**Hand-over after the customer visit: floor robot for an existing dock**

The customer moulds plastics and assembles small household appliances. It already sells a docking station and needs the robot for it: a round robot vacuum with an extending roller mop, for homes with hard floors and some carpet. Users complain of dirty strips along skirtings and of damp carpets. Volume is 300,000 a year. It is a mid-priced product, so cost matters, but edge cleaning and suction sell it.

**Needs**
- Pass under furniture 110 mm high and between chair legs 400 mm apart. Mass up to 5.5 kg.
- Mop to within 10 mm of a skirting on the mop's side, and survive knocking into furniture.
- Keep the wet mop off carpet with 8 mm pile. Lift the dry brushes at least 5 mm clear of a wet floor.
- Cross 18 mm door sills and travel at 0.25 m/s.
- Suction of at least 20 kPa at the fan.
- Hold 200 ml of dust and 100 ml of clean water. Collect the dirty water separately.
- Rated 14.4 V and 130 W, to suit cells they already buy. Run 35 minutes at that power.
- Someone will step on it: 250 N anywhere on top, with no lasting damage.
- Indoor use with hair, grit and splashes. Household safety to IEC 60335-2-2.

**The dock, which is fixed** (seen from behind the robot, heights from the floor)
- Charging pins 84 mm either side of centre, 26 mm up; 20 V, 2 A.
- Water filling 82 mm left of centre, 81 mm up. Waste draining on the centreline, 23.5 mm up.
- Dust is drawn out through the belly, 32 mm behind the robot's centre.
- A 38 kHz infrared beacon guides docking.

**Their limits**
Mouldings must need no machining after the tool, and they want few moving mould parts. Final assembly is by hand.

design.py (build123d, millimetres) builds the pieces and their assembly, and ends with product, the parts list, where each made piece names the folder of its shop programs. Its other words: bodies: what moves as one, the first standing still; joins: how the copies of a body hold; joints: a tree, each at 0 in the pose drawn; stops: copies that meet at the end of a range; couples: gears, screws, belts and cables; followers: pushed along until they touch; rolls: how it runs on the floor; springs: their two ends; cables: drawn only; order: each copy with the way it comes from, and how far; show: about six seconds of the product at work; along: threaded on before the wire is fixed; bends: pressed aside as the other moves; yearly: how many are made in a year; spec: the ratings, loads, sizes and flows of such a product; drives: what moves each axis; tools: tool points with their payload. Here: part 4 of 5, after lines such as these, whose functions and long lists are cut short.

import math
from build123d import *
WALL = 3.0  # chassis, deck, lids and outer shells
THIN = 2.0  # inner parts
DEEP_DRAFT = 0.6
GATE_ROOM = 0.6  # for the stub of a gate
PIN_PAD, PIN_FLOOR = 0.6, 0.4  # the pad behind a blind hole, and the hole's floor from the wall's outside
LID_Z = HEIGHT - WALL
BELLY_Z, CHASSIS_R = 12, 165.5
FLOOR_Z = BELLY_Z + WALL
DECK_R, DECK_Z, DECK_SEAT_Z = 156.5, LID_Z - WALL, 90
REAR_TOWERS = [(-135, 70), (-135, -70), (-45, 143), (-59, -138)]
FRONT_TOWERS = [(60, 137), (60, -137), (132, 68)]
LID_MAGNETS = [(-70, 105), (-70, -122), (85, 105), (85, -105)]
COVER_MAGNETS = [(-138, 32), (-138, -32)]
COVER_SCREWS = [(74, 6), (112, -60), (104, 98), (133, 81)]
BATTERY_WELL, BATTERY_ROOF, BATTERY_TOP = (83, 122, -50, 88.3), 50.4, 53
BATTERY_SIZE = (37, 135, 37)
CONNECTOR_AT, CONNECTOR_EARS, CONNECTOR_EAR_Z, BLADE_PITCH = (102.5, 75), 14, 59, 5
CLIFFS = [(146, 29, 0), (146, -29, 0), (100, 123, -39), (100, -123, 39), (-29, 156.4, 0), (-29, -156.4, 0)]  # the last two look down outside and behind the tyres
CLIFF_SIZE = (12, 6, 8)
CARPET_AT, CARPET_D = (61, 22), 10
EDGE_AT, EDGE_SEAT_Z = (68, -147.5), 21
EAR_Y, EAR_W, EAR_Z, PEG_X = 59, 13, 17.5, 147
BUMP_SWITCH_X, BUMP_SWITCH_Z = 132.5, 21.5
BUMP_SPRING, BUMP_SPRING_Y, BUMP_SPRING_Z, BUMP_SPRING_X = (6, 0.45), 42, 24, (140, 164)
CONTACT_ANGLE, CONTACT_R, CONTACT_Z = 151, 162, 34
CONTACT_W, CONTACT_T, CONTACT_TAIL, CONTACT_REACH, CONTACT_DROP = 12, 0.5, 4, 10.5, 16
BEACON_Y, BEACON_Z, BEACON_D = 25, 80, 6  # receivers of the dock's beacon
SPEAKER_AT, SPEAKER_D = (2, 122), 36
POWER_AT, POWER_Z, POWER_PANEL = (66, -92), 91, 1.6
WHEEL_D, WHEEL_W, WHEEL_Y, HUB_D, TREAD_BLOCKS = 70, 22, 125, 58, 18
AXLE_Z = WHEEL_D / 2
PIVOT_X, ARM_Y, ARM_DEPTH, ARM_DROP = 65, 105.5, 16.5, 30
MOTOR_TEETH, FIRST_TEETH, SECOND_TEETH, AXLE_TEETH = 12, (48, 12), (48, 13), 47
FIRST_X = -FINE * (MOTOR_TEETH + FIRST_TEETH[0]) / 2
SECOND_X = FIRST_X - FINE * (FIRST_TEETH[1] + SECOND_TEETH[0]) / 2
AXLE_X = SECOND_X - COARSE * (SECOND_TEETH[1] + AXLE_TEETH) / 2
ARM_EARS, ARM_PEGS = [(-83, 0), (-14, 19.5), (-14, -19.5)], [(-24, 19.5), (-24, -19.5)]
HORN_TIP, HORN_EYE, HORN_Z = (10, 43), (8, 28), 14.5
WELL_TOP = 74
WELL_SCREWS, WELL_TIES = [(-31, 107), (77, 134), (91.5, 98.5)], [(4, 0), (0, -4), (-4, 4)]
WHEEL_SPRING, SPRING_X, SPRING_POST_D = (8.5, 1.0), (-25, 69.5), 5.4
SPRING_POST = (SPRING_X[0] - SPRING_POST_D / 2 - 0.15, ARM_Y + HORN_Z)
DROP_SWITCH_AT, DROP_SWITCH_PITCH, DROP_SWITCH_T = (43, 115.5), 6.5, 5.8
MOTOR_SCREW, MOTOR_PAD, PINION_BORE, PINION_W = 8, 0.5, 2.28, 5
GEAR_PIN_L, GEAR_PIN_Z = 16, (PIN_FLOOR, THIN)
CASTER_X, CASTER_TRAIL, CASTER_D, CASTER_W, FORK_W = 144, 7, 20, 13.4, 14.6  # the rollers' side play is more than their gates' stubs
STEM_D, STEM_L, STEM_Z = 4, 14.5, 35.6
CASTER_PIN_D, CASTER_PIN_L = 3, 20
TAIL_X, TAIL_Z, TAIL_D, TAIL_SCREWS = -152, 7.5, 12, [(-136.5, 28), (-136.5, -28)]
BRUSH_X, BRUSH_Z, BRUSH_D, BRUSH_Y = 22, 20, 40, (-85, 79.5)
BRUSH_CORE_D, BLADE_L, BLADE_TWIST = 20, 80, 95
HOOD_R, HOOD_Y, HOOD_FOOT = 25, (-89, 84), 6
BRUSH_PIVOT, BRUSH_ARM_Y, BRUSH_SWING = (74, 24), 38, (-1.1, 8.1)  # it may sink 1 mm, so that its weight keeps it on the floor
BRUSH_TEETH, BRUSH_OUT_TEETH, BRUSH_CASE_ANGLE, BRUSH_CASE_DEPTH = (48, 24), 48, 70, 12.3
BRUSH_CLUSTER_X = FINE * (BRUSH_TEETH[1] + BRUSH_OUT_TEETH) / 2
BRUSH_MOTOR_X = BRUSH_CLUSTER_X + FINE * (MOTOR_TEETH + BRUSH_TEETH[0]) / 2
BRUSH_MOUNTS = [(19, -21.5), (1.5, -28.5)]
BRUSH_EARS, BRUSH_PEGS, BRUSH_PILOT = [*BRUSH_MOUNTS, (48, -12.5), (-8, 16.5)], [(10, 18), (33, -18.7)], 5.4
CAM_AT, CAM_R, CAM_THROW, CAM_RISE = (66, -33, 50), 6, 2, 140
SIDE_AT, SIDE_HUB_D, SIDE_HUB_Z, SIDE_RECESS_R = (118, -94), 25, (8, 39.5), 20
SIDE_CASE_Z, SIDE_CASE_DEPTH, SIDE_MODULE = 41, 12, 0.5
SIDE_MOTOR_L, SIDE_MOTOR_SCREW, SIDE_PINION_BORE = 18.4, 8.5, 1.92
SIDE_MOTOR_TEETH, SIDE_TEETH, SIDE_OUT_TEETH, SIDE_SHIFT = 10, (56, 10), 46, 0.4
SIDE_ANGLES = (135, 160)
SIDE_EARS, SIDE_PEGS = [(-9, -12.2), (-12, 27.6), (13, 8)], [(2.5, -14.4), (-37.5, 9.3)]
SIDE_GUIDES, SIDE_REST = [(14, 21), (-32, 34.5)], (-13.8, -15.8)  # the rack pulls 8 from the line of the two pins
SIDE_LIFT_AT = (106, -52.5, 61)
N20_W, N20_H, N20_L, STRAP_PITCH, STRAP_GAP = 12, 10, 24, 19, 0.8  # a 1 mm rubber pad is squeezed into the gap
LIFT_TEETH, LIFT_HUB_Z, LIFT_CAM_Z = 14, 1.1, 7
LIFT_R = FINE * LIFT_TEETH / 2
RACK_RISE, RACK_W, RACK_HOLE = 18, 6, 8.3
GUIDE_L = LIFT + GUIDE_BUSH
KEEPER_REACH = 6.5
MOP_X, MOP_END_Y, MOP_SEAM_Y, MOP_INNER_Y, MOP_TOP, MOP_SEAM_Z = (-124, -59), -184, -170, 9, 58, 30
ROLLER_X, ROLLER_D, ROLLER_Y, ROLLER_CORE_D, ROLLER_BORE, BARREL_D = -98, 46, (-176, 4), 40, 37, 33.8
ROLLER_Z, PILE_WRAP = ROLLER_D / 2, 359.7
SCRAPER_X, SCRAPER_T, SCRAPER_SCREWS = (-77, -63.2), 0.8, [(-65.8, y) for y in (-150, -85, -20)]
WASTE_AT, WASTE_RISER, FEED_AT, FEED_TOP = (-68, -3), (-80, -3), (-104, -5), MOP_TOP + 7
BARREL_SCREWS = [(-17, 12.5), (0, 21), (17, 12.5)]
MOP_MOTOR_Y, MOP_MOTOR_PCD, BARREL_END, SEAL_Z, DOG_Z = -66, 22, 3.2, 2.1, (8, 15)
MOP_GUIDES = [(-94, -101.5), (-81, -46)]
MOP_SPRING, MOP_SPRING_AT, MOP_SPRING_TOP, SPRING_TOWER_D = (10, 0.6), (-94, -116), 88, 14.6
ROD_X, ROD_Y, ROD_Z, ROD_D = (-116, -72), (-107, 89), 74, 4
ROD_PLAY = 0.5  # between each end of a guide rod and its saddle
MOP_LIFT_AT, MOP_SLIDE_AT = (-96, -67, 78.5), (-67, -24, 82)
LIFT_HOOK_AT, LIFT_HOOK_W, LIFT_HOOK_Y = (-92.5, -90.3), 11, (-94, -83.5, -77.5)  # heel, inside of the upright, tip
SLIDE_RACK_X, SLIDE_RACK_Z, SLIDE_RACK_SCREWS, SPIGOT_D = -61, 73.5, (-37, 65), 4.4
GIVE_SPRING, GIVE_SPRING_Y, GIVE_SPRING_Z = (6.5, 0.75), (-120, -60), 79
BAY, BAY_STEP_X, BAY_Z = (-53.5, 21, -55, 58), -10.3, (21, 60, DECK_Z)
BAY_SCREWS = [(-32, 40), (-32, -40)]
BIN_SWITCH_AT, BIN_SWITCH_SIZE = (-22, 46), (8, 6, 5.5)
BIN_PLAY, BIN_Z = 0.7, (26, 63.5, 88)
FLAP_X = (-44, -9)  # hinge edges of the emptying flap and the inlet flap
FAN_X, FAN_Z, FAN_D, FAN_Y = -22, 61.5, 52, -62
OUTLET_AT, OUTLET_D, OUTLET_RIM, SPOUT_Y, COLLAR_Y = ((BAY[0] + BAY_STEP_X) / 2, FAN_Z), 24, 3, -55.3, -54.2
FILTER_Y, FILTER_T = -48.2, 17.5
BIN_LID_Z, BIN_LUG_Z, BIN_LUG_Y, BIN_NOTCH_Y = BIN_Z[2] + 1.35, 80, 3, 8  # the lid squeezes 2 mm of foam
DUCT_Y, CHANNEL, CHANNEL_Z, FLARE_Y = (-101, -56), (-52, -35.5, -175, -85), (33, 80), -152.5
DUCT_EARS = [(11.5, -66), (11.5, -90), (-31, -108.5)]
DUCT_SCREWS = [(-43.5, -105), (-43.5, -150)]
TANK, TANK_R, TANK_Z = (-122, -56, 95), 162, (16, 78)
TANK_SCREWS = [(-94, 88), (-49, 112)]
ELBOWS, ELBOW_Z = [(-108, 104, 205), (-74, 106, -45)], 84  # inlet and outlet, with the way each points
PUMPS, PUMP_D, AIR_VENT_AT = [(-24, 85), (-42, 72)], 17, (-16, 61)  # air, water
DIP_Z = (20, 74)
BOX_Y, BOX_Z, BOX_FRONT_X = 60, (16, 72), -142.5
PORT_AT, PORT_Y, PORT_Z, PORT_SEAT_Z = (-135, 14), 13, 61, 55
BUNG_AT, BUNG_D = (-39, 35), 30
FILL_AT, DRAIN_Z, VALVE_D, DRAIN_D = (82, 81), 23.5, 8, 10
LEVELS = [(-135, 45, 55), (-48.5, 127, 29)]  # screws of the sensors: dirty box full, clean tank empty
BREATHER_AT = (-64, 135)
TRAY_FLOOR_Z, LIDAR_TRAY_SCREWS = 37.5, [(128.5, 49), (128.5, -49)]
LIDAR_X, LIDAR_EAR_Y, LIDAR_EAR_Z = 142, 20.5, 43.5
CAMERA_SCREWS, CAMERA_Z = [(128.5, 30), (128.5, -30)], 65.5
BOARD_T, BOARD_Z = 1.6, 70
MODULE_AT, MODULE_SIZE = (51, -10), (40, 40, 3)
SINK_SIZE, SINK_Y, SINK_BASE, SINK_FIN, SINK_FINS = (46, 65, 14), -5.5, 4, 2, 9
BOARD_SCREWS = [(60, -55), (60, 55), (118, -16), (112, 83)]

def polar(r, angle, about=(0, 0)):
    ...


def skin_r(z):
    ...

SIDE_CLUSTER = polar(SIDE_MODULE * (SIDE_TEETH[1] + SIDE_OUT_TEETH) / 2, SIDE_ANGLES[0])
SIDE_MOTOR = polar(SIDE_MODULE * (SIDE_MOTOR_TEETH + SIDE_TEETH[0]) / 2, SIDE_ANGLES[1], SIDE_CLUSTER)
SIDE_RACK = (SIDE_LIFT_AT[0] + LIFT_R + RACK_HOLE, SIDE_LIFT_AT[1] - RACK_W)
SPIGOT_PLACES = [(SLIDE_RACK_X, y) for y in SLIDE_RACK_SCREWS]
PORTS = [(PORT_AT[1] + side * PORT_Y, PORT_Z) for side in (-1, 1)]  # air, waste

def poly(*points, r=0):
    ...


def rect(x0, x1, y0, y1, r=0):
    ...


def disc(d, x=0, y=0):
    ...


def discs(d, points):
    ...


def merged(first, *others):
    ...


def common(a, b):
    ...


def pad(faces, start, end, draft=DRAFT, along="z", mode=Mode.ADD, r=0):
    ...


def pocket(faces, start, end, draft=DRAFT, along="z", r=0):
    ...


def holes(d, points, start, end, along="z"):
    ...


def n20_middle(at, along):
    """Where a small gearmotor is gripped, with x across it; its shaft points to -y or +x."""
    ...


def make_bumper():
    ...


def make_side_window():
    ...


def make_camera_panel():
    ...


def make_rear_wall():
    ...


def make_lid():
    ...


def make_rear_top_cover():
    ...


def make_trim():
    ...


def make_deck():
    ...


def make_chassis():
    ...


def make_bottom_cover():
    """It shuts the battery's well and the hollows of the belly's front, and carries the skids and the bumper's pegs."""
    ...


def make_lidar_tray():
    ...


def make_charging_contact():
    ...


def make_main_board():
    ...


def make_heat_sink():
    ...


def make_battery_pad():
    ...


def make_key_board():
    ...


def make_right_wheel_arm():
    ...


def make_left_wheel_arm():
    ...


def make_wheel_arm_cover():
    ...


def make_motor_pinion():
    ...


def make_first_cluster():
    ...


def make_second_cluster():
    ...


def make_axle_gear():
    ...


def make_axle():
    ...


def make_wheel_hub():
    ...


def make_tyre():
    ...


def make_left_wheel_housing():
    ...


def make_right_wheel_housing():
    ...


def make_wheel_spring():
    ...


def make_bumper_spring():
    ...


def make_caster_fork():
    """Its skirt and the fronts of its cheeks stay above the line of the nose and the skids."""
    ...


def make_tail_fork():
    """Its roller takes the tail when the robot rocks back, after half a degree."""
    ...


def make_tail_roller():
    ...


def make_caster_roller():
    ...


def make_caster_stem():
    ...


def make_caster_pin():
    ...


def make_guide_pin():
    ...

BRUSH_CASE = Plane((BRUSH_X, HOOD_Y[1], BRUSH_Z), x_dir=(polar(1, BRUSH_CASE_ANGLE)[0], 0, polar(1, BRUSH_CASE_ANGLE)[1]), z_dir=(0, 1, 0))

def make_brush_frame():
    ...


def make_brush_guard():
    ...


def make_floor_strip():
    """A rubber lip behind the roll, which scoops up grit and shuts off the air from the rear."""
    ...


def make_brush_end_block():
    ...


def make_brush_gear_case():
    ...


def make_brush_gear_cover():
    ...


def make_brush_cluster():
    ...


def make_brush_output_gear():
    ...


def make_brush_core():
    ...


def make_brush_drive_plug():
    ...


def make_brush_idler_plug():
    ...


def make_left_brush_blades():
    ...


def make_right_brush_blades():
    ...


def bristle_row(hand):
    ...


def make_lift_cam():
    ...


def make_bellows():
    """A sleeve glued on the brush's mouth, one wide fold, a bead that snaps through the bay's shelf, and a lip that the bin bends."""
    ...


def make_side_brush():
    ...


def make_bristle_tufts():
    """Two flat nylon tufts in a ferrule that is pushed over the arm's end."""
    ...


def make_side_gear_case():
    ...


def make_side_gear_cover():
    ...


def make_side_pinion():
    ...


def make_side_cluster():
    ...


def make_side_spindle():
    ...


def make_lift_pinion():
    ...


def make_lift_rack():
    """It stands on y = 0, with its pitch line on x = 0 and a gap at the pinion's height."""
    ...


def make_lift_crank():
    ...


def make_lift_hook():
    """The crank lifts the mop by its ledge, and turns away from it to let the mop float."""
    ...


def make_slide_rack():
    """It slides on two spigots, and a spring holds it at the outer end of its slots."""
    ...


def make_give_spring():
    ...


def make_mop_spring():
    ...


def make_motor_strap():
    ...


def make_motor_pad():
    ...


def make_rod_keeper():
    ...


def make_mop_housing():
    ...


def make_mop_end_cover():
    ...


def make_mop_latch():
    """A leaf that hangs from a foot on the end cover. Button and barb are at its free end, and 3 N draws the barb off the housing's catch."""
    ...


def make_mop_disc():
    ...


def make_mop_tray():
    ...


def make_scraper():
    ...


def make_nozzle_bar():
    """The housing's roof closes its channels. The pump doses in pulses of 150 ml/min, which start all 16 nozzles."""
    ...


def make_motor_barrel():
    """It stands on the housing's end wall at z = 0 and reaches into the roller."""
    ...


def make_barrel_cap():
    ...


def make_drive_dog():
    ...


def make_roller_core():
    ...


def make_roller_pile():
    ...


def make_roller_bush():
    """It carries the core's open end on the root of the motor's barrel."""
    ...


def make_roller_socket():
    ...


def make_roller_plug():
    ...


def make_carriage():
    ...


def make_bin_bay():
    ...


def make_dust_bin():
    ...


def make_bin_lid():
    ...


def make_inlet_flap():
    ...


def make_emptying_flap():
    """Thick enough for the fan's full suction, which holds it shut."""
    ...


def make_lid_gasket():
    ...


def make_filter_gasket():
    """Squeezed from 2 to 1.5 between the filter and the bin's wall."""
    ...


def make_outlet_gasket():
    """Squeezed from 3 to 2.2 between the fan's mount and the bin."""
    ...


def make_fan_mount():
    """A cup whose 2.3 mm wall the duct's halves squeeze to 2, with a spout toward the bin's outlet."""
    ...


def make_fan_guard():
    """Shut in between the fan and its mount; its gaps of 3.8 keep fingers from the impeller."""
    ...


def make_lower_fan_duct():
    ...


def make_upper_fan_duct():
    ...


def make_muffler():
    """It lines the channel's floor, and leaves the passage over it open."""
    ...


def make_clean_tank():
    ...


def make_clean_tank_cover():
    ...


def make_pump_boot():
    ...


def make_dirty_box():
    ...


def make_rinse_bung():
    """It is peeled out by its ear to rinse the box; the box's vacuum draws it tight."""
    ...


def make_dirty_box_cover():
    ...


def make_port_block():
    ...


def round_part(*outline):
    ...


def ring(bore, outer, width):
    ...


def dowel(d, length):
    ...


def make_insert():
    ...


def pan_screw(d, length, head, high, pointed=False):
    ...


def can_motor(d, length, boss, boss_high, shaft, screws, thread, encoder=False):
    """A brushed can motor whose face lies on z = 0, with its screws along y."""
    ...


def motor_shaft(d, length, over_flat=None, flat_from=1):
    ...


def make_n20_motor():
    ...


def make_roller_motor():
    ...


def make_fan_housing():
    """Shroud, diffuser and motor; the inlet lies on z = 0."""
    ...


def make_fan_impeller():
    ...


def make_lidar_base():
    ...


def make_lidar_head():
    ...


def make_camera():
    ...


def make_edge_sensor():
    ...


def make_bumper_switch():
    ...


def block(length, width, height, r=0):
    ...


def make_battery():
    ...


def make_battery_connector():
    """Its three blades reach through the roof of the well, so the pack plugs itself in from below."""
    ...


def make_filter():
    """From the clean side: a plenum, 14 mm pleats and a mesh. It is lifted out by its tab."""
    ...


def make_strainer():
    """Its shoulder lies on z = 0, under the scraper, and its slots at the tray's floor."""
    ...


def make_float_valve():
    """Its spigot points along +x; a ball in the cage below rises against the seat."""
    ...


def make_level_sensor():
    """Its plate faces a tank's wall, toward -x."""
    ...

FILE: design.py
def make_dip_tube():
    low, top = DIP_Z
    return round_part((1.25, low), (2, low), (2, top - 8), (2.2, top - 6), (2.2, top), (1.45, top), (1.45, top - 6), (1.25, top - 8))


def make_speaker():
    r = SPEAKER_D / 2
    return round_part((0, 3), (r - 2, 1), (r - 2, 0), (r, 0), (r, 3), (12, 7), (12, 15), (0, 15))


def make_hose_elbow():
    with BuildPart() as elbow:
        pad(disc(4), -9, -2, 0)
        pad(disc(3), -16, -9, 0)
        pad(disc(6), TANK_Z[1] + THIN - ELBOW_Z, 3, 0)
        pad(disc(3), 0, 9, 0, "x")
        holes(2, [(0, 0)], -16, 1.5)
        holes(1.8, [(0, 0)], 0, 9, "x")
    return elbow.part


def dock_valve(d, bore):
    return round_part((bore / 2 + 0.5, 0), (d / 2, 0), (d / 2, 7), (bore / 2 + 0.6, 7), (bore / 2 + 0.6, 11), (bore / 2, 11), (bore / 2, 3), (bore / 2 + 0.5, 3))


def make_pump():
    with BuildPart() as pump:
        pad(disc(PUMP_D), 0, 42, 0)
        pad(discs(3.5, [(-4, 0), (4, 0)]), 42, 48, 0)
        holes(2, [(-4, 0), (4, 0)], 48, 42)
    return pump.part


def make_power_switch():
    """Rocker switch 15 x 10.5; its rim lies on z = 0."""
    with BuildPart() as case:
        pad(rect(-7.5, 7.5, -5.25, 5.25, 1), 0, 1.5, 0)
        pad(rect(-6.6, 6.6, -4.1, 4.1), 0, -10.5, 0)
        pad(poly((-6.55, -0.8), (-7.3, -2.4), (-6.55, -6.8), (6.55, -6.8), (7.3, -2.4), (6.55, -0.8)), -1.9, 1.9, 0, "y")  # snap wedges
        pocket(rect(-5.6, 5.6, -3.4, 3.4), 1.5, -4, 0)
        holes(1.3, [(0, 0.75)], -3.85, 3.85, "y")
        pad([rect(x - 0.4, x + 0.4, -1.4, 1.4) for x in (0, 5)], -10.5, -16.5, 0)
    return case.part


def make_power_rocker():
    with BuildPart() as rocker:
        with Locations(Location((0, 0, 0.75), (0, 11, 0))):
            pad(common(disc(10.9), poly((0, 1.05), (6, 2.2), (6, -2), (-6, -2), (-6, 2.2))), -3.25, 3.25, 0, "y")
            pad(disc(1.2), -3.8, 3.8, 0, "y")
    return rocker.part


def make_drop_switch():
    with BuildPart() as case:
        pad(rect(-6.4, 6.4, -1.5, 5, 0.4), 0, DROP_SWITCH_T, 0)
        pad([rect(x - 0.25, x + 0.25, -5, -1.5) for x in (-5.08, 0, 5.08)], 2.3, 3.5, 0)
        holes(2, [(-DROP_SWITCH_PITCH / 2, 0), (DROP_SWITCH_PITCH / 2, 0)], 0, DROP_SWITCH_T)
        holes(1.3, [(-5.4, 5.3)], 1.2, 4.6)
        pocket(rect(-5.4, -3, 4.7, 5), 1.2, 4.6, 0)
    return case.part


def make_drop_switch_lever():
    with BuildPart() as lever:
        with Locations(Location((-5.4, 5.3, 0), (0, 0, 12.5))):
            pad(merged(disc(1.2), rect(0, 10.8, -0.15, 0.15)), 1.3, 4.5, 0)
    return lever.part


# ---------------------------------------------------------------- places

def meshed(turn, teeth, mate_teeth, way=0):
    """The angle of a gear that lies toward `way` from one that stands at `turn`."""
    return way + 180 + (180 - (turn - way) * teeth) / mate_teeth


def at(x=0, y=0, z=0, turn=0):
    return Location((x, y, z), (0, 0, turn))


def upward(x, y, z):
    return Location((x, y, z), (180, 0, 0))


def facing_right(x, y, z):
    return Location((x, y, z)) * Plane.XZ.location


def facing_front(x, y, z):
    return Location((x, y, z)) * Plane.YZ.location


SIDES = (("right", -1), ("left", 1))
ARMS = [Plane((PIVOT_X, side * ARM_Y, AXLE_Z), x_dir=(1, 0, 0), z_dir=(0, side, 0)).location for _, side in SIDES]
DROP_SWITCHES = [Plane((DROP_SWITCH_AT[0], side * DROP_SWITCH_AT[1], WELL_TOP + DROP_SWITCH_T * (side > 0)), x_dir=(0, side, 0), z_dir=(0, 0, -side)).location for _, side in SIDES]
HUB_Z = WHEEL_Y - ARM_Y
SECOND_TURN = meshed(0, AXLE_TEETH, SECOND_TEETH[1])
FIRST_TURN = meshed(SECOND_TURN, SECOND_TEETH[0], FIRST_TEETH[1])
BRUSH_TURN = meshed(0, BRUSH_OUT_TEETH, BRUSH_TEETH[1])
SIDE_TURN = meshed(0, SIDE_OUT_TEETH, SIDE_TEETH[1], SIDE_ANGLES[0])
GEARBOX = BRUSH_CASE.location
BRUSH = GEARBOX * at(z=sum(BRUSH_Y) / 2 - HOOD_Y[1])
CAN_MOTORS = [*ARMS, GEARBOX * at(BRUSH_MOTOR_X)]
CAN_PINION_TURNS = [meshed(FIRST_TURN, FIRST_TEETH[0], MOTOR_TEETH)] * 2 + [meshed(BRUSH_TURN, BRUSH_TEETH[0], MOTOR_TEETH)]
SIDE = at(*SIDE_AT, SIDE_CASE_Z)
SIDE_CAN = SIDE * upward(*SIDE_MOTOR, SIDE_CASE_DEPTH + THIN)
N20S = [(SIDE_LIFT_AT, "y"), (MOP_SLIDE_AT, "x"), (CAM_AT, "y"), (MOP_LIFT_AT, "y")]
N20_PLACES = [facing_right(*place) if along == "y" else facing_front(*place) for place, along in N20S]
STRAPS = [n20_middle(place, along) * at(z=place[2] + N20_H / 2 + STRAP_GAP) for place, along in N20S]
KEEPERS = [at(x + side * KEEPER_REACH, end + 3 * way, ROD_Z + ROD_D / 2, 90 + 90 * side) for x, side in zip(ROD_X, (1, -1)) for end, way in zip(ROD_Y, (1, -1))]
KEEPERS += [at(BRUSH_PIVOT[0] - KEEPER_REACH, side * (BRUSH_ARM_Y + 7.3), BRUSH_PIVOT[1] + ROD_D / 2 + 0.1) for _, side in SIDES]
BARREL = facing_right(ROLLER_X, MOP_INNER_Y, ROLLER_Z)
ROLLER_MOTOR = facing_right(ROLLER_X, MOP_MOTOR_Y, ROLLER_Z)
ROLLER, ROLLER_END = (facing_right(ROLLER_X, y, ROLLER_Z) for y in ROLLER_Y[::-1])
FAN = facing_right(FAN_X, FAN_Y, FAN_Z)
FILTER = Location((OUTLET_AT[0], FILTER_Y, BIN_Z[0] + THIN), (DEEP_DRAFT, 0, 0))
POWER_SWITCH = at(*POWER_AT, POWER_Z, 180)
ROLLER_SCREWS = [ROLLER_MOTOR * at(*polar(MOP_MOTOR_PCD / 2, turn), BARREL_END) for turn in (45, 225)]
BATTERY = at(sum(BATTERY_WELL[:2]) / 2, sum(BATTERY_WELL[2:]) / 2, BELLY_Z)
CONTACTS = [at(turn=side * CONTACT_ANGLE) * at(CONTACT_R, 0, CONTACT_Z) for _, side in SIDES]
BEARINGS = [arm * at(AXLE_X, 0, 2.5) for arm in ARMS] + [ROLLER_END]
WHEEL_BEARINGS = [arm * at(AXLE_X, 0, ARM_DEPTH - GATE_ROOM) for arm in ARMS]  # in the arms' covers
MAGNETS = LID_MAGNETS + COVER_MAGNETS
GUIDES = [SIDE * at(x, y) for x, y in SIDE_GUIDES] + [at(x, y, MOP_TOP) for x, y in MOP_GUIDES]
ROLLER_PINS = [(CASTER_X - CASTER_TRAIL, CASTER_D / 2), (TAIL_X, TAIL_Z)]
SPIGOTS = [at(x, y, SLIDE_RACK_Z + THIN + 0.2) for x, y in SPIGOT_PLACES]
WHEEL_SPRINGS = [[(x, side * SPRING_POST[1], AXLE_Z + HORN_EYE[1]) for x in SPRING_X] for _, side in SIDES]

SCREWS = {
    "Long screw": {"deck": [at(x, y, DECK_SEAT_Z + THIN) for x, y in REAR_TOWERS + FRONT_TOWERS]},
    "Screw": {
        "bottom cover": [upward(x, y, BELLY_Z + 1) for x, y in COVER_SCREWS],
        "tail fork": [upward(x, y, BELLY_Z - THIN) for x, y in TAIL_SCREWS],
        "level sensors": [at(x, y, z + THIN) for x, y, z in LEVELS],
        **{f"{name} housing": [at(x, side * y, AXLE_Z + WALL) for x, y in WELL_SCREWS] for name, side in SIDES},
        "board": [at(x, y, BOARD_Z + BOARD_T) for x, y in BOARD_SCREWS],
        "bay": [at(x, y, BAY_Z[0] + THIN) for x, y in BAY_SCREWS],
        "lower duct": [at(x, y, CHANNEL_Z[0] + THIN) for x, y in DUCT_SCREWS],
        "tank": [at(x, y, TANK_Z[1] + THIN) for x, y in TANK_SCREWS],
        "lidar tray": [at(x, y, TRAY_FLOOR_Z + THIN) for x, y in LIDAR_TRAY_SCREWS],
        "camera": [at(x, y, CAMERA_Z + THIN) for x, y in CAMERA_SCREWS],
        "port block": [at(*PORT_AT, PORT_SEAT_Z + WALL)],
        "side rack": [at(*SIDE_RACK, SIDE_CASE_Z + THIN + WALL)],
        "lift hook": [at(*LIFT_HOOK_AT, MOP_TOP + WALL)],
        "side brush": [upward(*SIDE_AT, 19.5)]},
    "Small screw": {
        **{f"{name} arm": [arm * at(x, y, ARM_DEPTH + THIN) for x, y in ARM_EARS] for (name, _), arm in zip(SIDES, ARMS)},
        "brush cover": [GEARBOX * at(x, y, BRUSH_CASE_DEPTH + THIN) for x, y in BRUSH_EARS],
        "brush case": [GEARBOX * upward(x, y, -THIN) for x, y in BRUSH_MOUNTS],
        "side cover": [SIDE * at(x, y, SIDE_CASE_DEPTH + THIN) for x, y in SIDE_EARS],
        **{f"strap {k}": [strap * at(x, 0, 1) for x in (-STRAP_PITCH / 2, STRAP_PITCH / 2)] for k, strap in enumerate(STRAPS, 1)},
        "rod keepers": [keeper * at(z=1) for keeper in KEEPERS[:4]],
        "pivot keepers": [keeper * at(z=1) for keeper in KEEPERS[4:]],
        "slide rack": [spigot * at(z=0.5) for spigot in SPIGOTS],
        "connector": [at(CONNECTOR_AT[0] + x, CONNECTOR_AT[1], CONNECTOR_EAR_Z + THIN) for x in (-CONNECTOR_EARS, CONNECTOR_EARS)],
        "barrel": [BARREL * at(x, y, THIN + (ROLLER_Z + y - MOP_SEAM_Z) * math.tan(math.radians(0.5))) for x, y in BARREL_SCREWS],
        "scraper": [upward(x, y, MOP_SEAM_Z - SCRAPER_T) for x, y in SCRAPER_SCREWS],
        "upper duct": [at(x, y, FAN_Z + THIN) for x, y in DUCT_EARS],
        "lidar": [at(LIDAR_X, y, LIDAR_EAR_Z + THIN) for y in (-LIDAR_EAR_Y, LIDAR_EAR_Y)],
        "floor sensors": [at(*EDGE_AT, EDGE_SEAT_Z + THIN)] + [at(BUMP_SWITCH_X, y, BUMP_SWITCH_Z + THIN) for y in (-EAR_Y, EAR_Y)],
        "contacts": [contact * at(z=CONTACT_T) for contact in CONTACTS]},
    "Motor screw": {f"{name} motor": [motor * at(0, y, THIN + MOTOR_PAD) for y in (-MOTOR_SCREW, MOTOR_SCREW)] for name, motor in zip(("right", "left", "brush"), CAN_MOTORS)},
    "Machine screw": {
        **{f"{name} wheel": [arm * at(AXLE_X, 0, HUB_Z + 18)] for (name, _), arm in zip(SIDES, ARMS)},
        "roller motor": [place * at(z=0.5) for place in ROLLER_SCREWS]},
    "Side motor screw": {"side motor": [SIDE_CAN * at(0, y, THIN) for y in (-SIDE_MOTOR_SCREW, SIDE_MOTOR_SCREW)]},
    "Switch screw": {f"{name} switch": [at(DROP_SWITCH_AT[0], side * DROP_SWITCH_AT[1] + y, WELL_TOP + DROP_SWITCH_T) for y in (-DROP_SWITCH_PITCH / 2, DROP_SWITCH_PITCH / 2)] for name, side in SIDES},
}


def each(places, part):
    return [place * part for place in places]


def in_rear_wall(y, z, sunk=0.0):
    return facing_front(sunk - math.sqrt(skin_r(z) ** 2 - y ** 2), y, z)


def all_screws(name, part):
    return each([place for group in SCREWS[name].values() for place in group], part)


if __name__ == "__main__":
    assembly = Compound(children=[
        at() * make_chassis(),  # Chassis-1
        at() * make_bottom_cover(),  # Bottom cover-1
        at() * make_rear_wall(),  # Rear wall-1
        at() * make_deck(),  # Deck-1
        at() * make_lid(),  # Lid-1
        at() * make_rear_top_cover(),  # Rear top cover-1
        at() * make_trim(),  # Trim-1
        *each([at(x, y, z) for z in (LID_Z - 3, LID_Z - 1) for x, y in MAGNETS] + [at(*BIN_SWITCH_AT, BIN_Z[0])], dowel(6, 2)),  # Magnet
        at() * make_bumper(),  # Bumper-1
        at() * make_side_window(),  # Side window-1
        at() * make_camera_panel(),  # Camera panel-1
        *each([facing_front(BUMP_SPRING_X[0], side * BUMP_SPRING_Y, BUMP_SPRING_Z) for _, side in SIDES], make_bumper_spring()),  # Bumper spring
        *each([at(BUMP_SWITCH_X, side * EAR_Y, BUMP_SWITCH_Z) for _, side in SIDES], make_bumper_switch()),  # Bumper switch
        ARMS[0] * make_right_wheel_arm(),  # Right wheel arm-1
        ARMS[1] * make_left_wheel_arm(),  # Left wheel arm-1
        *each([arm * at(z=ARM_DEPTH) for arm in ARMS], make_wheel_arm_cover()),  # Wheel arm cover
        *each(CAN_MOTORS[:2], can_motor(27.7, 37.8, 10, 2, 2.3, MOTOR_SCREW, 2.5, encoder=True)),  # Wheel motor
        *each(CAN_MOTORS[:2], motor_shaft(2.3, 12)),  # Wheel motor shaft
        *each([motor * at(z=2.5, turn=turn) for motor, turn in zip(CAN_MOTORS, CAN_PINION_TURNS)], make_motor_pinion()),  # Motor pinion
        *each([arm * at(FIRST_X, 0, 3, FIRST_TURN) for arm in ARMS], make_first_cluster()),  # First cluster gear
        *each([arm * at(SECOND_X, 0, 6.8, SECOND_TURN) for arm in ARMS], make_second_cluster()),  # Second cluster gear
        *each([arm * at(AXLE_X, 0, 7.5) for arm in ARMS], make_axle_gear()),  # Axle gear
        *each([arm * at(x, 0, z) for arm in ARMS for x, z in zip((FIRST_X, SECOND_X), GEAR_PIN_Z)], dowel(2, GEAR_PIN_L)),  # Gear pin
        *each([arm * at(AXLE_X, 0, 2.5) for arm in ARMS], make_axle()),  # Axle
        *each(BEARINGS, ring(6, 8.2, 5)),  # Bearing inner ring
        *each(BEARINGS, ring(8.6, 13, 5)),  # Bearing outer ring
        *each(WHEEL_BEARINGS, ring(6, 9.4, 6)),  # Wheel bearing inner ring
        *each(WHEEL_BEARINGS, ring(9.8, 19, 6)),  # Wheel bearing outer ring
        *each([arm * at(AXLE_X, 0, HUB_Z) for arm in ARMS], make_wheel_hub()),  # Wheel hub
        *each([arm * at(AXLE_X, 0, HUB_Z) for arm in ARMS], make_tyre()),  # Tyre
        at() * make_right_wheel_housing(),  # Right wheel housing-1
        at() * make_left_wheel_housing(),  # Left wheel housing-1
        *each([facing_front(*start) for start, _ in WHEEL_SPRINGS], make_wheel_spring()),  # Wheel spring
        *each(DROP_SWITCHES, make_drop_switch()),  # Drop switch
        *each(DROP_SWITCHES, make_drop_switch_lever()),  # Drop switch lever
        at(CASTER_X) * make_caster_fork(),  # Caster fork-1
        facing_right(CASTER_X - CASTER_TRAIL, 0, CASTER_D / 2) * make_caster_roller(),  # Caster roller-1
        *each([facing_right(x, -CASTER_PIN_L / 2 - 0.03, z) for x, z in ROLLER_PINS], make_caster_pin()),  # Caster pin
        at(CASTER_X, 0, STEM_Z) * make_caster_stem(),  # Caster stem-1
        at() * make_tail_fork(),  # Tail fork-1
        facing_right(TAIL_X, 0, TAIL_Z) * make_tail_roller(),  # Tail roller-1
        at() * make_brush_frame(),  # Brush frame-1
        at() * make_brush_guard(),  # Brush guard-1
        at() * make_floor_strip(),  # Floor strip-1
        facing_right(BRUSH_X, HOOD_Y[0] + THIN, BRUSH_Z) * make_brush_end_block(),  # Brush end block-1
        *each([facing_right(BRUSH_PIVOT[0], side * (BRUSH_ARM_Y + 3.2) + 7, BRUSH_PIVOT[1]) for _, side in SIDES], dowel(ROD_D, 14)),  # Pivot pin
        GEARBOX * make_brush_gear_case(),  # Brush gear case-1
        GEARBOX * at(z=BRUSH_CASE_DEPTH) * make_brush_gear_cover(),  # Brush gear cover-1
        CAN_MOTORS[2] * can_motor(27.7, 37.8, 10, 2, 2.3, MOTOR_SCREW, 2.5),  # Brush motor-1
        CAN_MOTORS[2] * motor_shaft(2.3, 12),  # Brush motor shaft-1
        GEARBOX * at(BRUSH_CLUSTER_X, 0, 3, BRUSH_TURN) * make_brush_cluster(),  # Brush cluster gear-1
        GEARBOX * make_brush_output_gear(),  # Brush output gear-1
        *each([GEARBOX * at(BRUSH_CLUSTER_X, 0, 1), SIDE * at(*SIDE_CLUSTER, PIN_FLOOR)], dowel(2, 12)),  # Short gear pin
        GEARBOX * at(z=-4) * ring(12, 14.9, 5),  # Brush bearing inner ring-1
        GEARBOX * at(z=-4) * ring(15.3, 21, 5),  # Brush bearing outer ring-1
        BRUSH * make_brush_core(),  # Brush core-1
        BRUSH * at(z=BLADE_L) * make_brush_drive_plug(),  # Brush drive plug-1
        BRUSH * upward(0, 0, -BLADE_L) * make_brush_idler_plug(),  # Brush idler plug-1
        BRUSH * make_left_brush_blades(),  # Left brush blades-1
        BRUSH * at(z=-BLADE_L) * make_right_brush_blades(),  # Right brush blades-1
        *each([BRUSH * at(turn=turn - BLADE_TWIST / 2) for turn in (0, 180)], bristle_row(1)),  # Left bristle row
        *each([BRUSH * at(z=-BLADE_L, turn=turn + BLADE_TWIST / 2) for turn in (0, 180)], bristle_row(-1)),  # Right bristle row
        N20_PLACES[2] * make_lift_cam(),  # Lift cam-1
        at() * make_bellows(),  # Bellows-1
        at(*SIDE_AT) * make_side_brush(),  # Side brush-1
        at(*SIDE_AT) * make_bristle_tufts(),  # Bristle tufts-1
        SIDE * make_side_gear_case(),  # Side gear case-1
        SIDE * at(z=SIDE_CASE_DEPTH) * make_side_gear_cover(),  # Side gear cover-1
        SIDE_CAN * can_motor(24.4, SIDE_MOTOR_L, 6.4, 1.5, 2, SIDE_MOTOR_SCREW, 2),  # Side motor-1
        SIDE_CAN * motor_shaft(2, 8),  # Side motor shaft-1
        SIDE * at(*SIDE_MOTOR, 6, meshed(SIDE_TURN, SIDE_TEETH[0], SIDE_MOTOR_TEETH, SIDE_ANGLES[1])) * make_side_pinion(),  # Side motor pinion-1
        SIDE * at(*SIDE_CLUSTER, 2.2, SIDE_TURN) * make_side_cluster(),  # Side cluster gear-1
        SIDE * make_side_spindle(),  # Side spindle gear-1
        SIDE * at(z=-8) * ring(8, 12, 8),  # Spindle bush-1
        *each([guide * at(z=GUIDE_L) for guide in GUIDES], make_guide_pin()),  # Guide pin
        *each(GUIDES, make_insert()),  # Insert
        *each(N20_PLACES[:3], make_n20_motor()),  # Lift motor
        *each(N20_PLACES[:3], motor_shaft(3, 10, 2.5)),  # Lift motor shaft
        N20_PLACES[3] * make_n20_motor(),  # Crank motor-1
        N20_PLACES[3] * motor_shaft(3, 10, 2.5),  # Crank motor shaft-1
        *each(N20_PLACES[:2], make_lift_pinion()),  # Lift pinion
        N20_PLACES[3] * make_lift_crank(),  # Lift crank-1
        *each([motor * at(z=top + 0.2) for motor, top in zip(N20_PLACES, [3 + RACK_W] * 2 + [LIFT_CAM_Z] * 2)], ring(2.96, 7, 0.25)),  # Push-on washer
        N20_PLACES[0] * at(LIFT_R, -RACK_RISE, RACK_W) * make_lift_rack(),  # Lift rack-1
        at() * make_lift_hook(),  # Lift hook-1
        at(*MOP_SPRING_AT, MOP_TOP) * make_mop_spring(),  # Mop spring-1
        at(SLIDE_RACK_X) * make_slide_rack(),  # Slide rack-1
        *each(SPIGOTS, ring(2.7, 6, 0.5)),  # Rack washer
        facing_right(SLIDE_RACK_X, GIVE_SPRING_Y[1], GIVE_SPRING_Z) * make_give_spring(),  # Slide spring-1
        *each(STRAPS, make_motor_strap()),  # Motor strap
        *each([strap * at(z=-1) for strap in STRAPS], make_motor_pad()),  # Motor pad
        *each(KEEPERS, make_rod_keeper()),  # Rod keeper
        *each([facing_right(x, ROD_Y[1] - ROD_PLAY, ROD_Z) for x in ROD_X], dowel(ROD_D, ROD_Y[1] - ROD_Y[0] - 2 * ROD_PLAY)),  # Guide rod
        at() * make_carriage(),  # Carriage-1
        at() * make_mop_housing(),  # Mop housing-1
        at() * make_mop_end_cover(),  # Mop end cover-1
        at() * make_mop_latch(),  # Mop latch-1
        facing_right(ROLLER_X, MOP_END_Y + 0.8, ROLLER_Z) * make_mop_disc(),  # Mop disc-1
        at() * make_mop_tray(),  # Mop tray-1
        at(z=MOP_SEAM_Z - SCRAPER_T) * make_scraper(),  # Scraper-1
        at(*WASTE_AT, MOP_SEAM_Z - SCRAPER_T) * make_strainer(),  # Strainer-1
        at() * make_nozzle_bar(),  # Nozzle bar-1
        BARREL * make_motor_barrel(),  # Motor barrel-1
        BARREL * at(z=-WALL) * make_barrel_cap(),  # Barrel cap-1
        BARREL * at(z=-WALL - 1) * round_part((1.25, -2.2), (3.25, -2.2), (3.25, -1), (2, -1), (2, 0), (3.25, 0), (3.25, 1.2), (1.25, 1.2)),  # Grommet-1
        ROLLER_MOTOR * make_roller_motor(),  # Roller motor-1
        ROLLER_MOTOR * motor_shaft(6, 16, 5.5, flat_from=DOG_Z[0]),  # Roller motor shaft-1
        ROLLER_MOTOR * at(z=SEAL_Z) * round_part((3.3, 0), (6, 0), (6, 3), (5, 3), (5, 1.2), (3.8, 1.2), (3.8, 3), (2.85, 3), (2.85, 2.2)),  # Lip seal-1
        *each(ROLLER_SCREWS, ring(3.2, 7, 0.5)),  # Sealing washer
        ROLLER_MOTOR * make_drive_dog(),  # Drive dog-1
        ROLLER_MOTOR * at(z=DOG_Z[1]) * ring(5.96, 11, 0.25),  # Dog washer-1
        at(*WASTE_AT, MOP_SEAM_Z) * ring(5.96, 11, 0.25),  # Strainer clip-1
        ROLLER_MOTOR * make_roller_socket(),  # Roller socket-1
        ROLLER * make_roller_core(),  # Roller core-1
        ROLLER * make_roller_pile(),  # Roller pile-1
        ROLLER * make_roller_bush(),  # Roller bush-1
        ROLLER_END * make_roller_plug(),  # Roller plug-1
        at() * make_bin_bay(),  # Bin bay-1
        at() * make_dust_bin(),  # Dust bin-1
        at() * make_bin_lid(),  # Bin lid-1
        at(z=BIN_LID_Z - 2) * make_lid_gasket(),  # Lid gasket-1
        at(FLAP_X[0], 0, BIN_Z[0] - THIN) * make_emptying_flap(),  # Emptying flap-1
        at(FLAP_X[1], 0, BIN_Z[1] + THIN) * make_inlet_flap(),  # Inlet flap-1
        FILTER * make_filter(),  # Filter-1
        FILTER * facing_right(0, 0, 0) * make_filter_gasket(),  # Filter gasket-1
        facing_right(OUTLET_AT[0], COLLAR_Y + 3, OUTLET_AT[1]) * make_outlet_gasket(),  # Outlet gasket-1
        at() * make_fan_mount(),  # Fan mount-1
        FAN * at(z=-THIN) * make_fan_guard(),  # Fan guard-1
        FAN * make_fan_housing(),  # Fan-1
        FAN * make_fan_impeller(),  # Fan impeller-1
        at() * make_lower_fan_duct(),  # Lower fan duct-1
        at() * make_upper_fan_duct(),  # Upper fan duct-1
        at(sum(CHANNEL[:2]) / 2, 0, CHANNEL_Z[0] + THIN) * make_muffler(),  # Muffler-1
        at() * make_clean_tank(),  # Clean tank-1
        at() * make_clean_tank_cover(),  # Clean tank cover-1
        at(*BREATHER_AT, TANK_Z[1] + THIN) * round_part((0, 0), (3.8, 0), (3.8, 0.3), (0, 0.3)),  # Breather patch-1
        *each([at(x, y, ELBOW_Z, turn) for x, y, turn in ELBOWS], make_hose_elbow()),  # Hose elbow
        at(*ELBOWS[1][:2]) * make_dip_tube(),  # Dip tube-1
        *each([at(x, y, FLOOR_Z) for x, y in PUMPS], make_pump_boot()),  # Pump boot
        at(*PUMPS[0], FLOOR_Z + 6) * make_pump(),  # Air pump-1
        at(*PUMPS[1], FLOOR_Z + 6) * make_pump(),  # Water pump-1
        at() * make_dirty_box(),  # Dirty box-1
        at() * make_dirty_box_cover(),  # Dirty box cover-1
        facing_front(BOX_FRONT_X, *BUNG_AT) * make_rinse_bung(),  # Rinse bung-1
        at(BOX_FRONT_X - THIN, *PORTS[0]) * make_float_valve(),  # Float valve-1
        *each([at(*place) for place in LEVELS], make_level_sensor()),  # Level sensor
        at(*PORT_AT) * make_port_block(),  # Port block-1
        in_rear_wall(*FILL_AT) * dock_valve(VALVE_D, 2),  # Dock valve-1
        in_rear_wall(0, DRAIN_Z) * dock_valve(DRAIN_D, 6),  # Drain valve-1
        *each([in_rear_wall(side * BEACON_Y, BEACON_Z, 0.5) for _, side in SIDES], dowel(BEACON_D, 8)),  # Beacon receiver
        *each(CONTACTS, make_charging_contact()),  # Charging contact
        BATTERY * make_battery(),  # Battery-1

        at(*CONNECTOR_AT, BATTERY_TOP) * make_battery_connector(),  # Battery connector-1
        *each([BATTERY * at(turn=turn) * facing_right(0, -BATTERY_SIZE[1] / 2, BATTERY_SIZE[2] / 2) for turn in (0, 180)] + [BATTERY * at(0, y, BATTERY_SIZE[2]) for y in (-40, 35)], make_battery_pad()),  # Battery pad
        at(z=BOARD_Z) * make_main_board(),  # Main board-1
        at(*MODULE_AT, BOARD_Z + BOARD_T) * block(*MODULE_SIZE),  # Processor module-1
        at(MODULE_AT[0], SINK_Y, BOARD_Z + BOARD_T + MODULE_SIZE[2]) * make_heat_sink(),  # Heat sink-1
        upward(0, 0, DECK_Z) * make_key_board(),  # Key board-1
        upward(*SPEAKER_AT, DECK_Z) * make_speaker(),  # Speaker-1
        POWER_SWITCH * make_power_switch(),  # Power switch-1
        POWER_SWITCH * make_power_rocker(),  # Power rocker-1
        at() * make_lidar_tray(),  # Lidar tray-1
        at(LIDAR_X) * make_lidar_base(),  # Lidar-1
        at(LIDAR_X) * make_lidar_head(),  # Lidar head-1
        at() * make_camera(),  # Camera-1
        at(*EDGE_AT, EDGE_SEAT_Z) * make_edge_sensor(),  # Edge sensor-1
        *each([at(x, y, FLOOR_Z, turn) for x, y, turn in CLIFFS], block(*CLIFF_SIZE)),  # Cliff sensor
        at(*CARPET_AT, FLOOR_Z) * dowel(CARPET_D, 8),  # Carpet sensor-1
        at(*BIN_SWITCH_AT, FLOOR_Z) * block(*BIN_SWITCH_SIZE),  # Bin switch-1
        *all_screws("Long screw", pan_screw(2.9, 13, 5.5, 2.4, pointed=True)),  # Long screw
        *all_screws("Screw", pan_screw(2.9, 9.5, 5.5, 2.4, pointed=True)),  # Screw
        *all_screws("Small screw", pan_screw(2.2, 6.5, 4.2, 1.8, pointed=True)),  # Small screw
        *all_screws("Motor screw", pan_screw(2.5, 5, 5, 2.1)),  # Motor screw
        *all_screws("Machine screw", pan_screw(3, 8, 5.6, 2.4)),  # Machine screw
        *all_screws("Side motor screw", pan_screw(2, 4, 4, 1.6)),  # Side motor screw
        *all_screws("Switch screw", pan_screw(1.6, 10, 3, 1.3, pointed=True)),  # Switch screw
    ])


# ---------------------------------------------------------------- product

X, Y, Z = [1, 0, 0], [0, 1, 0], [0, 0, 1]
REAR, RIGHT, BELOW = [-1, 0, 0], [0, -1, 0], [0, 0, -1]


def copies(name, *numbers):
    return [f"{name}-{n}" for n in numbers]


def screws(*groups):
    listed = [(f"{name}-{n}", group) for name, sets in SCREWS.items() for n, group in enumerate((g for g, places in sets.items() for _ in places), 1)]
    return [name for name, group in listed if group in groups]


def made(material, finish, *names):
    return {name: {"folder": name.lower().replace(" ", "_"), "material": material, "finish": finish} for name in names}


def bought(what, material, finish, grams, **more):
    return {"bought": what, "material": material, "finish": finish, "grams": grams, **more}


def tapped(d, pitch, depth, points):
    return [{"male": False, "d": d, "pitch": pitch, "from": [x, y, 0], "to": [x, y, -depth]} for x, y in points]


def point(place, x=0, y=0, z=0):
    return [round(v, 3) for v in (place * at(x, y, z)).position]


def hinge(name, on, place, axis, **more):
    return {"name": name, "type": "hinge", "on": on, "moves": name, "at": list(place), "axis": axis, **more}


def slide(name, on, place, axis, end, start=0):
    return {"name": name, "type": "slide", "on": on, "moves": name, "at": list(place), "axis": axis, "range": [start, end]}


def geared(follows, drive, ratio, *between):
    return {"follows": follows, "drive": drive, "ratio": ratio, "between": list(between)}


def put(names, way=None, travel=40, **more):
    return {"put": [names] if isinstance(names, str) else names, **({"from": way, "travel": travel} if way else {}), **more}


def group(name, *steps):
    return {"group": name, "steps": list(steps)}


BLACK, GLOSS, GREY, BLUE, NATURAL = "#1c1c1e plastic", "#0c0c0e plastic", "#4a4c50 plastic", "#0f66d0 plastic", "white plastic"
WHEEL_MOTOR, BRUSH_MOTOR = "brushed DC motor 385, 12 V, 9500 rpm, with Hall encoder, and our pinion pressed on before it is fitted", "brush-roll motor, brushed DC, 385 frame, 12 V 10 W, 9500 rpm"
SIDE_MOTOR_NAME, N20 = "brushed DC motor 310 with knurled shaft, 24.4 x 18.4, 12 V 2 W, 6000 rpm", "N20 gear motor with dust cover, 6 V, 60 rpm, encoder"
SLOW_N20 = "N20 gear motor with dust cover, 6 V, 30 rpm, encoder"
ROLLER_MOTOR_NAME = "roller drive motor with planetary gearhead, 28 x 65, 12 V 6 W, 220 rpm"
FAN_NAME, LIDAR = "brushless suction motor with fan and driver, 14.4 V 90 W, 70000 rpm, 24.8 kPa", "time-of-flight lidar with its spindle motor, 5 V 1.5 W, 360 rpm"
DROP_SWITCH, POWER_SWITCH_NAME = "wheel-drop lever switch, 12.8 x 5.8, 30 V 0.1 A", "rectangular rocker switch 15 x 10.5, cut-out 13.5 x 8.5, 1-pole, 3 A"
CAN_THREADS = tapped(2.5, 0.45, 3, [(0, -MOTOR_SCREW), (0, MOTOR_SCREW)])

pieces = {
    **made("PC-ABS", BLACK, "Chassis", "Deck", "Rear wall", "Bumper", "Bin bay", "Lidar tray", "Bottom cover"),
    **made("PBT-GF30", BLACK, "Right wheel housing", "Left wheel housing", "Lower fan duct", "Upper fan duct", "Brush frame", "Motor barrel", "Fan guard"),
    **made("acetal (POM)", BLACK, "Carriage"), **made("aluminium 6063-T6", "aluminium", "Heat sink"),
    **made("ABS", "#38383b plastic", "Lid", "Rear top cover"),
    **made("ABS", BLACK, "Mop housing", "Mop end cover", "Mop tray", "Barrel cap", "Dirty box", "Dirty box cover"),
    **made("ABS", GREY, "Brush guard", "Brush core", "Brush drive plug", "Nozzle bar", "Roller core", "Roller socket", "Clean tank", "Clean tank cover"),
    **made("ABS", "#c9ccd1 paint", "Trim"), **made("ABS", BLUE, "Mop latch"), **made("acetal (POM)", BLUE, "Side brush"),
    **made("PC", GLOSS, "Side window", "Camera panel"),  # smoked, so that the sensors see through them
    **made("SAN", "clear", "Dust bin"), **made("PC", "clear", "Bin lid"),
    **made("PA6-GF30", BLACK, "Right wheel arm", "Left wheel arm", "Wheel arm cover", "Wheel hub", "Brush gear case", "Brush gear cover", "Side gear case", "Side gear cover"),
    **made("acetal (POM)", NATURAL, "First cluster gear", "Axle gear", "Brush output gear", "Brush end block", "Side motor pinion", "Side spindle gear", "Lift pinion", "Lift cam", "Lift crank", "Drive dog"),
    **made("PA6", NATURAL, "Second cluster gear", "Brush cluster gear", "Side cluster gear", "Lift rack", "Slide rack", "Lift hook"),
    **made("PA6", BLACK, "Caster fork", "Caster roller", "Tail fork", "Tail roller", "Roller plug", "Roller bush", "Brush idler plug"),
    **made("TPU", "black rubber", "Tyre", "Port block"), **made("rubber NR", "#2a62b8 plastic", "Left brush blades", "Right brush blades"),
    **made("silicone", "grey rubber", "Rinse bung", "Pump boot"), **made("rubber EPDM", "black rubber", "Bellows", "Floor strip", "Inlet flap", "Emptying flap", "Fan mount", "Motor pad"),
    **made("foam", "dark grey foam", "Muffler", "Battery pad", "Lid gasket", "Filter gasket", "Outlet gasket"),  # open cells in the muffler, closed in the others
    **made("felt", "dark grey felt", "Roller pile"),
    **made("brass C360", "brass", "Motor pinion"), **made("stainless steel 303", "stainless steel", "Axle"),
    **made("stainless steel 304", "stainless steel", "Guide pin", "Caster stem", "Caster pin", "Scraper", "Mop spring"), **made("spring steel", "steel", "Wheel spring", "Bumper spring", "Slide spring"),
    **made("galvanised steel DX51D", "zinc steel", "Motor strap", "Rod keeper"), **made("brass C260", "gold", "Charging contact"), **made("aluminium 5052-H32", "aluminium", "Mop disc"),
    **made("FR4", "green", "Main board", "Key board"),
    "Wheel motor": bought(WHEEL_MOTOR, "steel", "zinc steel", 80, threads=CAN_THREADS), "Wheel motor shaft": bought(WHEEL_MOTOR, "steel", "steel", 0.5),
    "Brush motor": bought(BRUSH_MOTOR, "steel", "zinc steel", 75, threads=CAN_THREADS), "Brush motor shaft": bought(BRUSH_MOTOR, "steel", "steel", 0.5),
    "Side motor": bought(SIDE_MOTOR_NAME, "steel", "zinc steel", 28, threads=tapped(2, 0.4, 3, [(0, -SIDE_MOTOR_SCREW), (0, SIDE_MOTOR_SCREW)])), "Side motor shaft": bought(SIDE_MOTOR_NAME, "steel", "steel", 0.3),
    "Lift motor": bought(N20, "steel", "zinc steel", 11.4), "Lift motor shaft": bought(N20, "steel", "steel", 0.6),
    "Crank motor": bought(SLOW_N20, "steel", "zinc steel", 11.4), "Crank motor shaft": bought(SLOW_N20, "steel", "steel", 0.6),
    "Roller motor": bought(ROLLER_MOTOR_NAME, "steel", "zinc steel", 155, threads=tapped(3, 0.5, 5, [polar(MOP_MOTOR_PCD / 2, 45 + 90 * k) for k in range(4)])),
    "Roller motor shaft": bought(ROLLER_MOTOR_NAME, "steel", "steel", 5),
    "Fan": bought(FAN_NAME, "PBT and steel", BLACK, 165), "Fan impeller": bought(FAN_NAME, "aluminium", "aluminium", 15),
    "Lidar": bought(LIDAR, "PC", BLACK, 25), "Lidar head": bought(LIDAR, "PC", GLOSS, 18),
    "Drop switch": bought(DROP_SWITCH, "pbt", "black plastic", 0.5), "Drop switch lever": bought(DROP_SWITCH, "stainless steel 301", "stainless steel", 0.1),
    "Power switch": bought(POWER_SWITCH_NAME, "pa66", "black plastic", 1.4), "Power rocker": bought(POWER_SWITCH_NAME, "pa66", "black plastic", 0.5),
    "Battery": bought("lithium-ion battery pack 14.4 V 6400 mAh, 4S2P, with protection board, thermistor and blade socket", "cells in shrink sleeve", "blue plastic", 400),
    "Battery connector": bought("blade battery connector, 3 poles at 5 mm, 20 A, with screw ears", "PA66 and brass", "black plastic", 4),
    "Air pump": bought("diaphragm air pump 12 V 2 W", "POM and steel", NATURAL, 30), "Water pump": bought("diaphragm dosing pump 12 V 2 W, with anti-siphon valve", "POM and steel", NATURAL, 30),
    "Hose elbow": bought("barbed elbow for a hose of 2.5 bore", "ABS", NATURAL, 0.4), "Dock valve": bought("spring-loaded poppet valve 8 mm, opened by the dock's nozzle", "ABS", BLACK, 1),
    "Drain valve": bought("spring-loaded poppet valve 10 mm with 6 mm passage, opened by the dock's nozzle", "ABS", BLACK, 1.5),
    "Float valve": bought("ball float shut-off valve 10 mm", "ABS", NATURAL, 1), "Strainer": bought("foot strainer 9 mm with 0.8 mm slots and a 4 mm barb", "POM", NATURAL, 0.6),
    "Dip tube": bought("silicone hose 4 x 2.5", "silicone", "grey rubber", 0.5),
    "Filter": bought("pleated HEPA filter element with mesh pre-filter, in an L-shaped frame with a pull tab", "paper", "white paper", 18), "Breather patch": bought("self-adhesive membrane vent, 7.6 mm", "polyester fleece", NATURAL, 0.02),
    "Grommet": bought("rubber grommet for a 4 mm hole, 4 x 2.5, 1 mm panel", "rubber", "black rubber", 0.1, flexible=True),
    "Push-on washer": bought("push-on retaining clip for a 3 mm shaft", "stainless spring steel 301", "stainless steel", 0.06, flexible=True),
    **dict.fromkeys(("Dog washer", "Strainer clip"), bought("push-on retaining clip for a 6 mm shaft", "stainless spring steel 301", "stainless steel", 0.13, flexible=True)),
    "Camera": bought("camera and structured-light module 5 V 1 W", "PC and glass", GLOSS, 35), "Edge sensor": bought("line-laser edge sensor 5 V", "PC", GLOSS, 6),
    "Cliff sensor": bought("infrared cliff sensor 3.3 V", "PC", GLOSS, 1), "Carpet sensor": bought("ultrasonic carpet sensor 10 mm, 3.3 V", "aluminium", "aluminium", 2),
    "Bin switch": bought("Hall switch 3.3 V", "PBT", "black plastic", 0.5), "Level sensor": bought("capacitive liquid level sensor 3.3 V", "ABS", "black plastic", 2),
    "Beacon receiver": bought("infrared receiver 38 kHz, 3.3 V, in a 6 mm sleeve", "PC", GLOSS, 0.5),
    "Bumper switch": bought("slotted photo-interrupter 3.3 V", "PC", "black plastic", 1), "Speaker": bought("voice loudspeaker 36 x 15, 4 ohm, 2 W", "steel", "black plastic", 28),
    "Processor module": bought("quad-core processor module with Wi-Fi, 5 V 4 W, 40 x 40", "FR4 and steel", "zinc steel", 12),
    "Bristle tufts": bought("nylon bristle tufts in a ferrule", "nylon bristle", "black plastic", 1.5, flexible=True),
    "Left bristle row": bought("nylon bristle strip with a dovetail back, right-hand spiral", "nylon bristle", "black plastic", 1.5),
    "Right bristle row": bought("nylon bristle strip with a dovetail back, left-hand spiral", "nylon bristle", "black plastic", 1.5),
    "Lip seal": bought("rotary shaft seal 6 x 12 x 3, NBR", "rubber NBR", "black rubber", 0.4),
    "Spindle bush": bought("sintered bronze bush 8 x 12 x 8", "sintered bronze", "bronze", 3.3),
    "Guide rod": bought("ground stainless shaft 4 x 195", "stainless steel 420", "stainless steel", 19.2),
    "Bearing inner ring": {"bought": "BEARING 686"}, "Bearing outer ring": {"bought": "BEARING 686"},  # with rubber seals, and stainless in the mop
    "Wheel bearing inner ring": {"bought": "BEARING 626"}, "Wheel bearing outer ring": {"bought": "BEARING 626"},  # with rubber seals
    "Brush bearing inner ring": {"bought": "BEARING 6801"}, "Brush bearing outer ring": {"bought": "BEARING 6801"},
    "Gear pin": {"bought": "ISO2338 2x16"}, "Short gear pin": {"bought": "ISO2338 2x12"}, "Pivot pin": {"bought": "ISO2338 4x14"}, "Magnet": {"bought": "MAGNET 6x2"}, "Sealing washer": {"bought": "NYLON M3"},
    "Insert": {"bought": "INSERT M3x6"}, "Rack washer": {"bought": "ISO7089 M2.5"},
    **{name: {"bought": f"TAPPING {size}", "finish": "blackened steel"} for name, size in (("Long screw", "2.9x13"), ("Screw", "2.9x9.5"), ("Small screw", "2.2x6.5"), ("Switch screw", "1.6x10"))},
    "Motor screw": {"bought": "ISO7045 M2.5x5"}, "Machine screw": {"bought": "ISO7045 M3x8"}, "Side motor screw": {"bought": "ISO7045 M2x4"},  # with a thread-locking patch
}

FLOOR_SENSORS = [*copies("Cliff sensor", *range(1, len(CLIFFS) + 1)), "Carpet sensor-1", "Bin switch-1"]
BRUSH_ROLL = ["Brush core-1", "Brush drive plug-1", "Brush idler plug-1", "Left brush blades-1", "Right brush blades-1", *copies("Left bristle row", 1, 2), *copies("Right bristle row", 1, 2)]
bodies = {
    "chassis": ["Chassis-1"],
    "bumper": ["Bumper-1", "Side window-1", "Camera panel-1"],
    "caster swivel": ["Caster fork-1", "Caster pin-1", "Caster stem-1"], "caster roller": ["Caster roller-1"], "tail roller": ["Tail roller-1"],
    "brush lift": ["Brush frame-1", "Brush guard-1", "Floor strip-1", "Brush end block-1", *copies("Pivot pin", 1, 2), "Brush gear case-1", "Brush gear cover-1", "Brush motor-1", "Short gear pin-1",
                   "Brush bearing outer ring-1", "Bellows-1", *screws("brush cover", "brush case", "brush motor")],
    "brush lift cam": ["Lift motor shaft-3", "Lift cam-1", "Push-on washer-3"],
    "main brush": [*BRUSH_ROLL, "Brush output gear-1", "Brush bearing inner ring-1"], "brush cluster": ["Brush cluster gear-1"], "brush rotor": ["Brush motor shaft-1", "Motor pinion-3"],
    "side brush lift": ["Side gear case-1", "Side gear cover-1", "Side motor-1", "Short gear pin-2", "Spindle bush-1", "Lift rack-1", *screws("side cover", "side rack", "side motor")],
    "side lift pinion": ["Lift motor shaft-1", "Lift pinion-1", "Push-on washer-1"],
    "side brush": ["Side spindle gear-1", "Side brush-1", "Bristle tufts-1", *screws("side brush")], "side cluster": ["Side cluster gear-1"], "side rotor": ["Side motor shaft-1", "Side motor pinion-1"],
    "mop give": ["Slide rack-1"],
    "mop slide": ["Carriage-1", "Lift motor-2", "Crank motor-1", *copies("Motor strap", 2, 4), *copies("Motor pad", 2, 4), *screws("strap 2", "strap 4")],
    "mop slide pinion": ["Lift motor shaft-2", "Lift pinion-2", "Push-on washer-2"], "mop lift crank": ["Crank motor shaft-1", "Lift crank-1", "Push-on washer-4"],
    "mop lift": ["Mop housing-1", "Mop end cover-1", "Mop latch-1", "Mop disc-1", "Mop tray-1", "Scraper-1", "Nozzle bar-1", "Motor barrel-1", "Barrel cap-1", "Roller motor-1", "Lip seal-1",
                 "Grommet-1", *copies("Sealing washer", 1, 2), "Bearing outer ring-3", "Lift hook-1", *copies("Guide pin", 3, 4), *copies("Insert", 3, 4), "Strainer-1", "Strainer clip-1",
                 *screws("lift hook", "barrel", "scraper", "roller motor")],
    "mop roller": ["Roller motor shaft-1", "Drive dog-1", "Dog washer-1", "Roller socket-1", "Roller core-1", "Roller pile-1", "Roller plug-1", "Roller bush-1", "Bearing inner ring-3"],
    "fan": ["Fan impeller-1"], "lidar": ["Lidar head-1"], "power switch": ["Power rocker-1"],
}
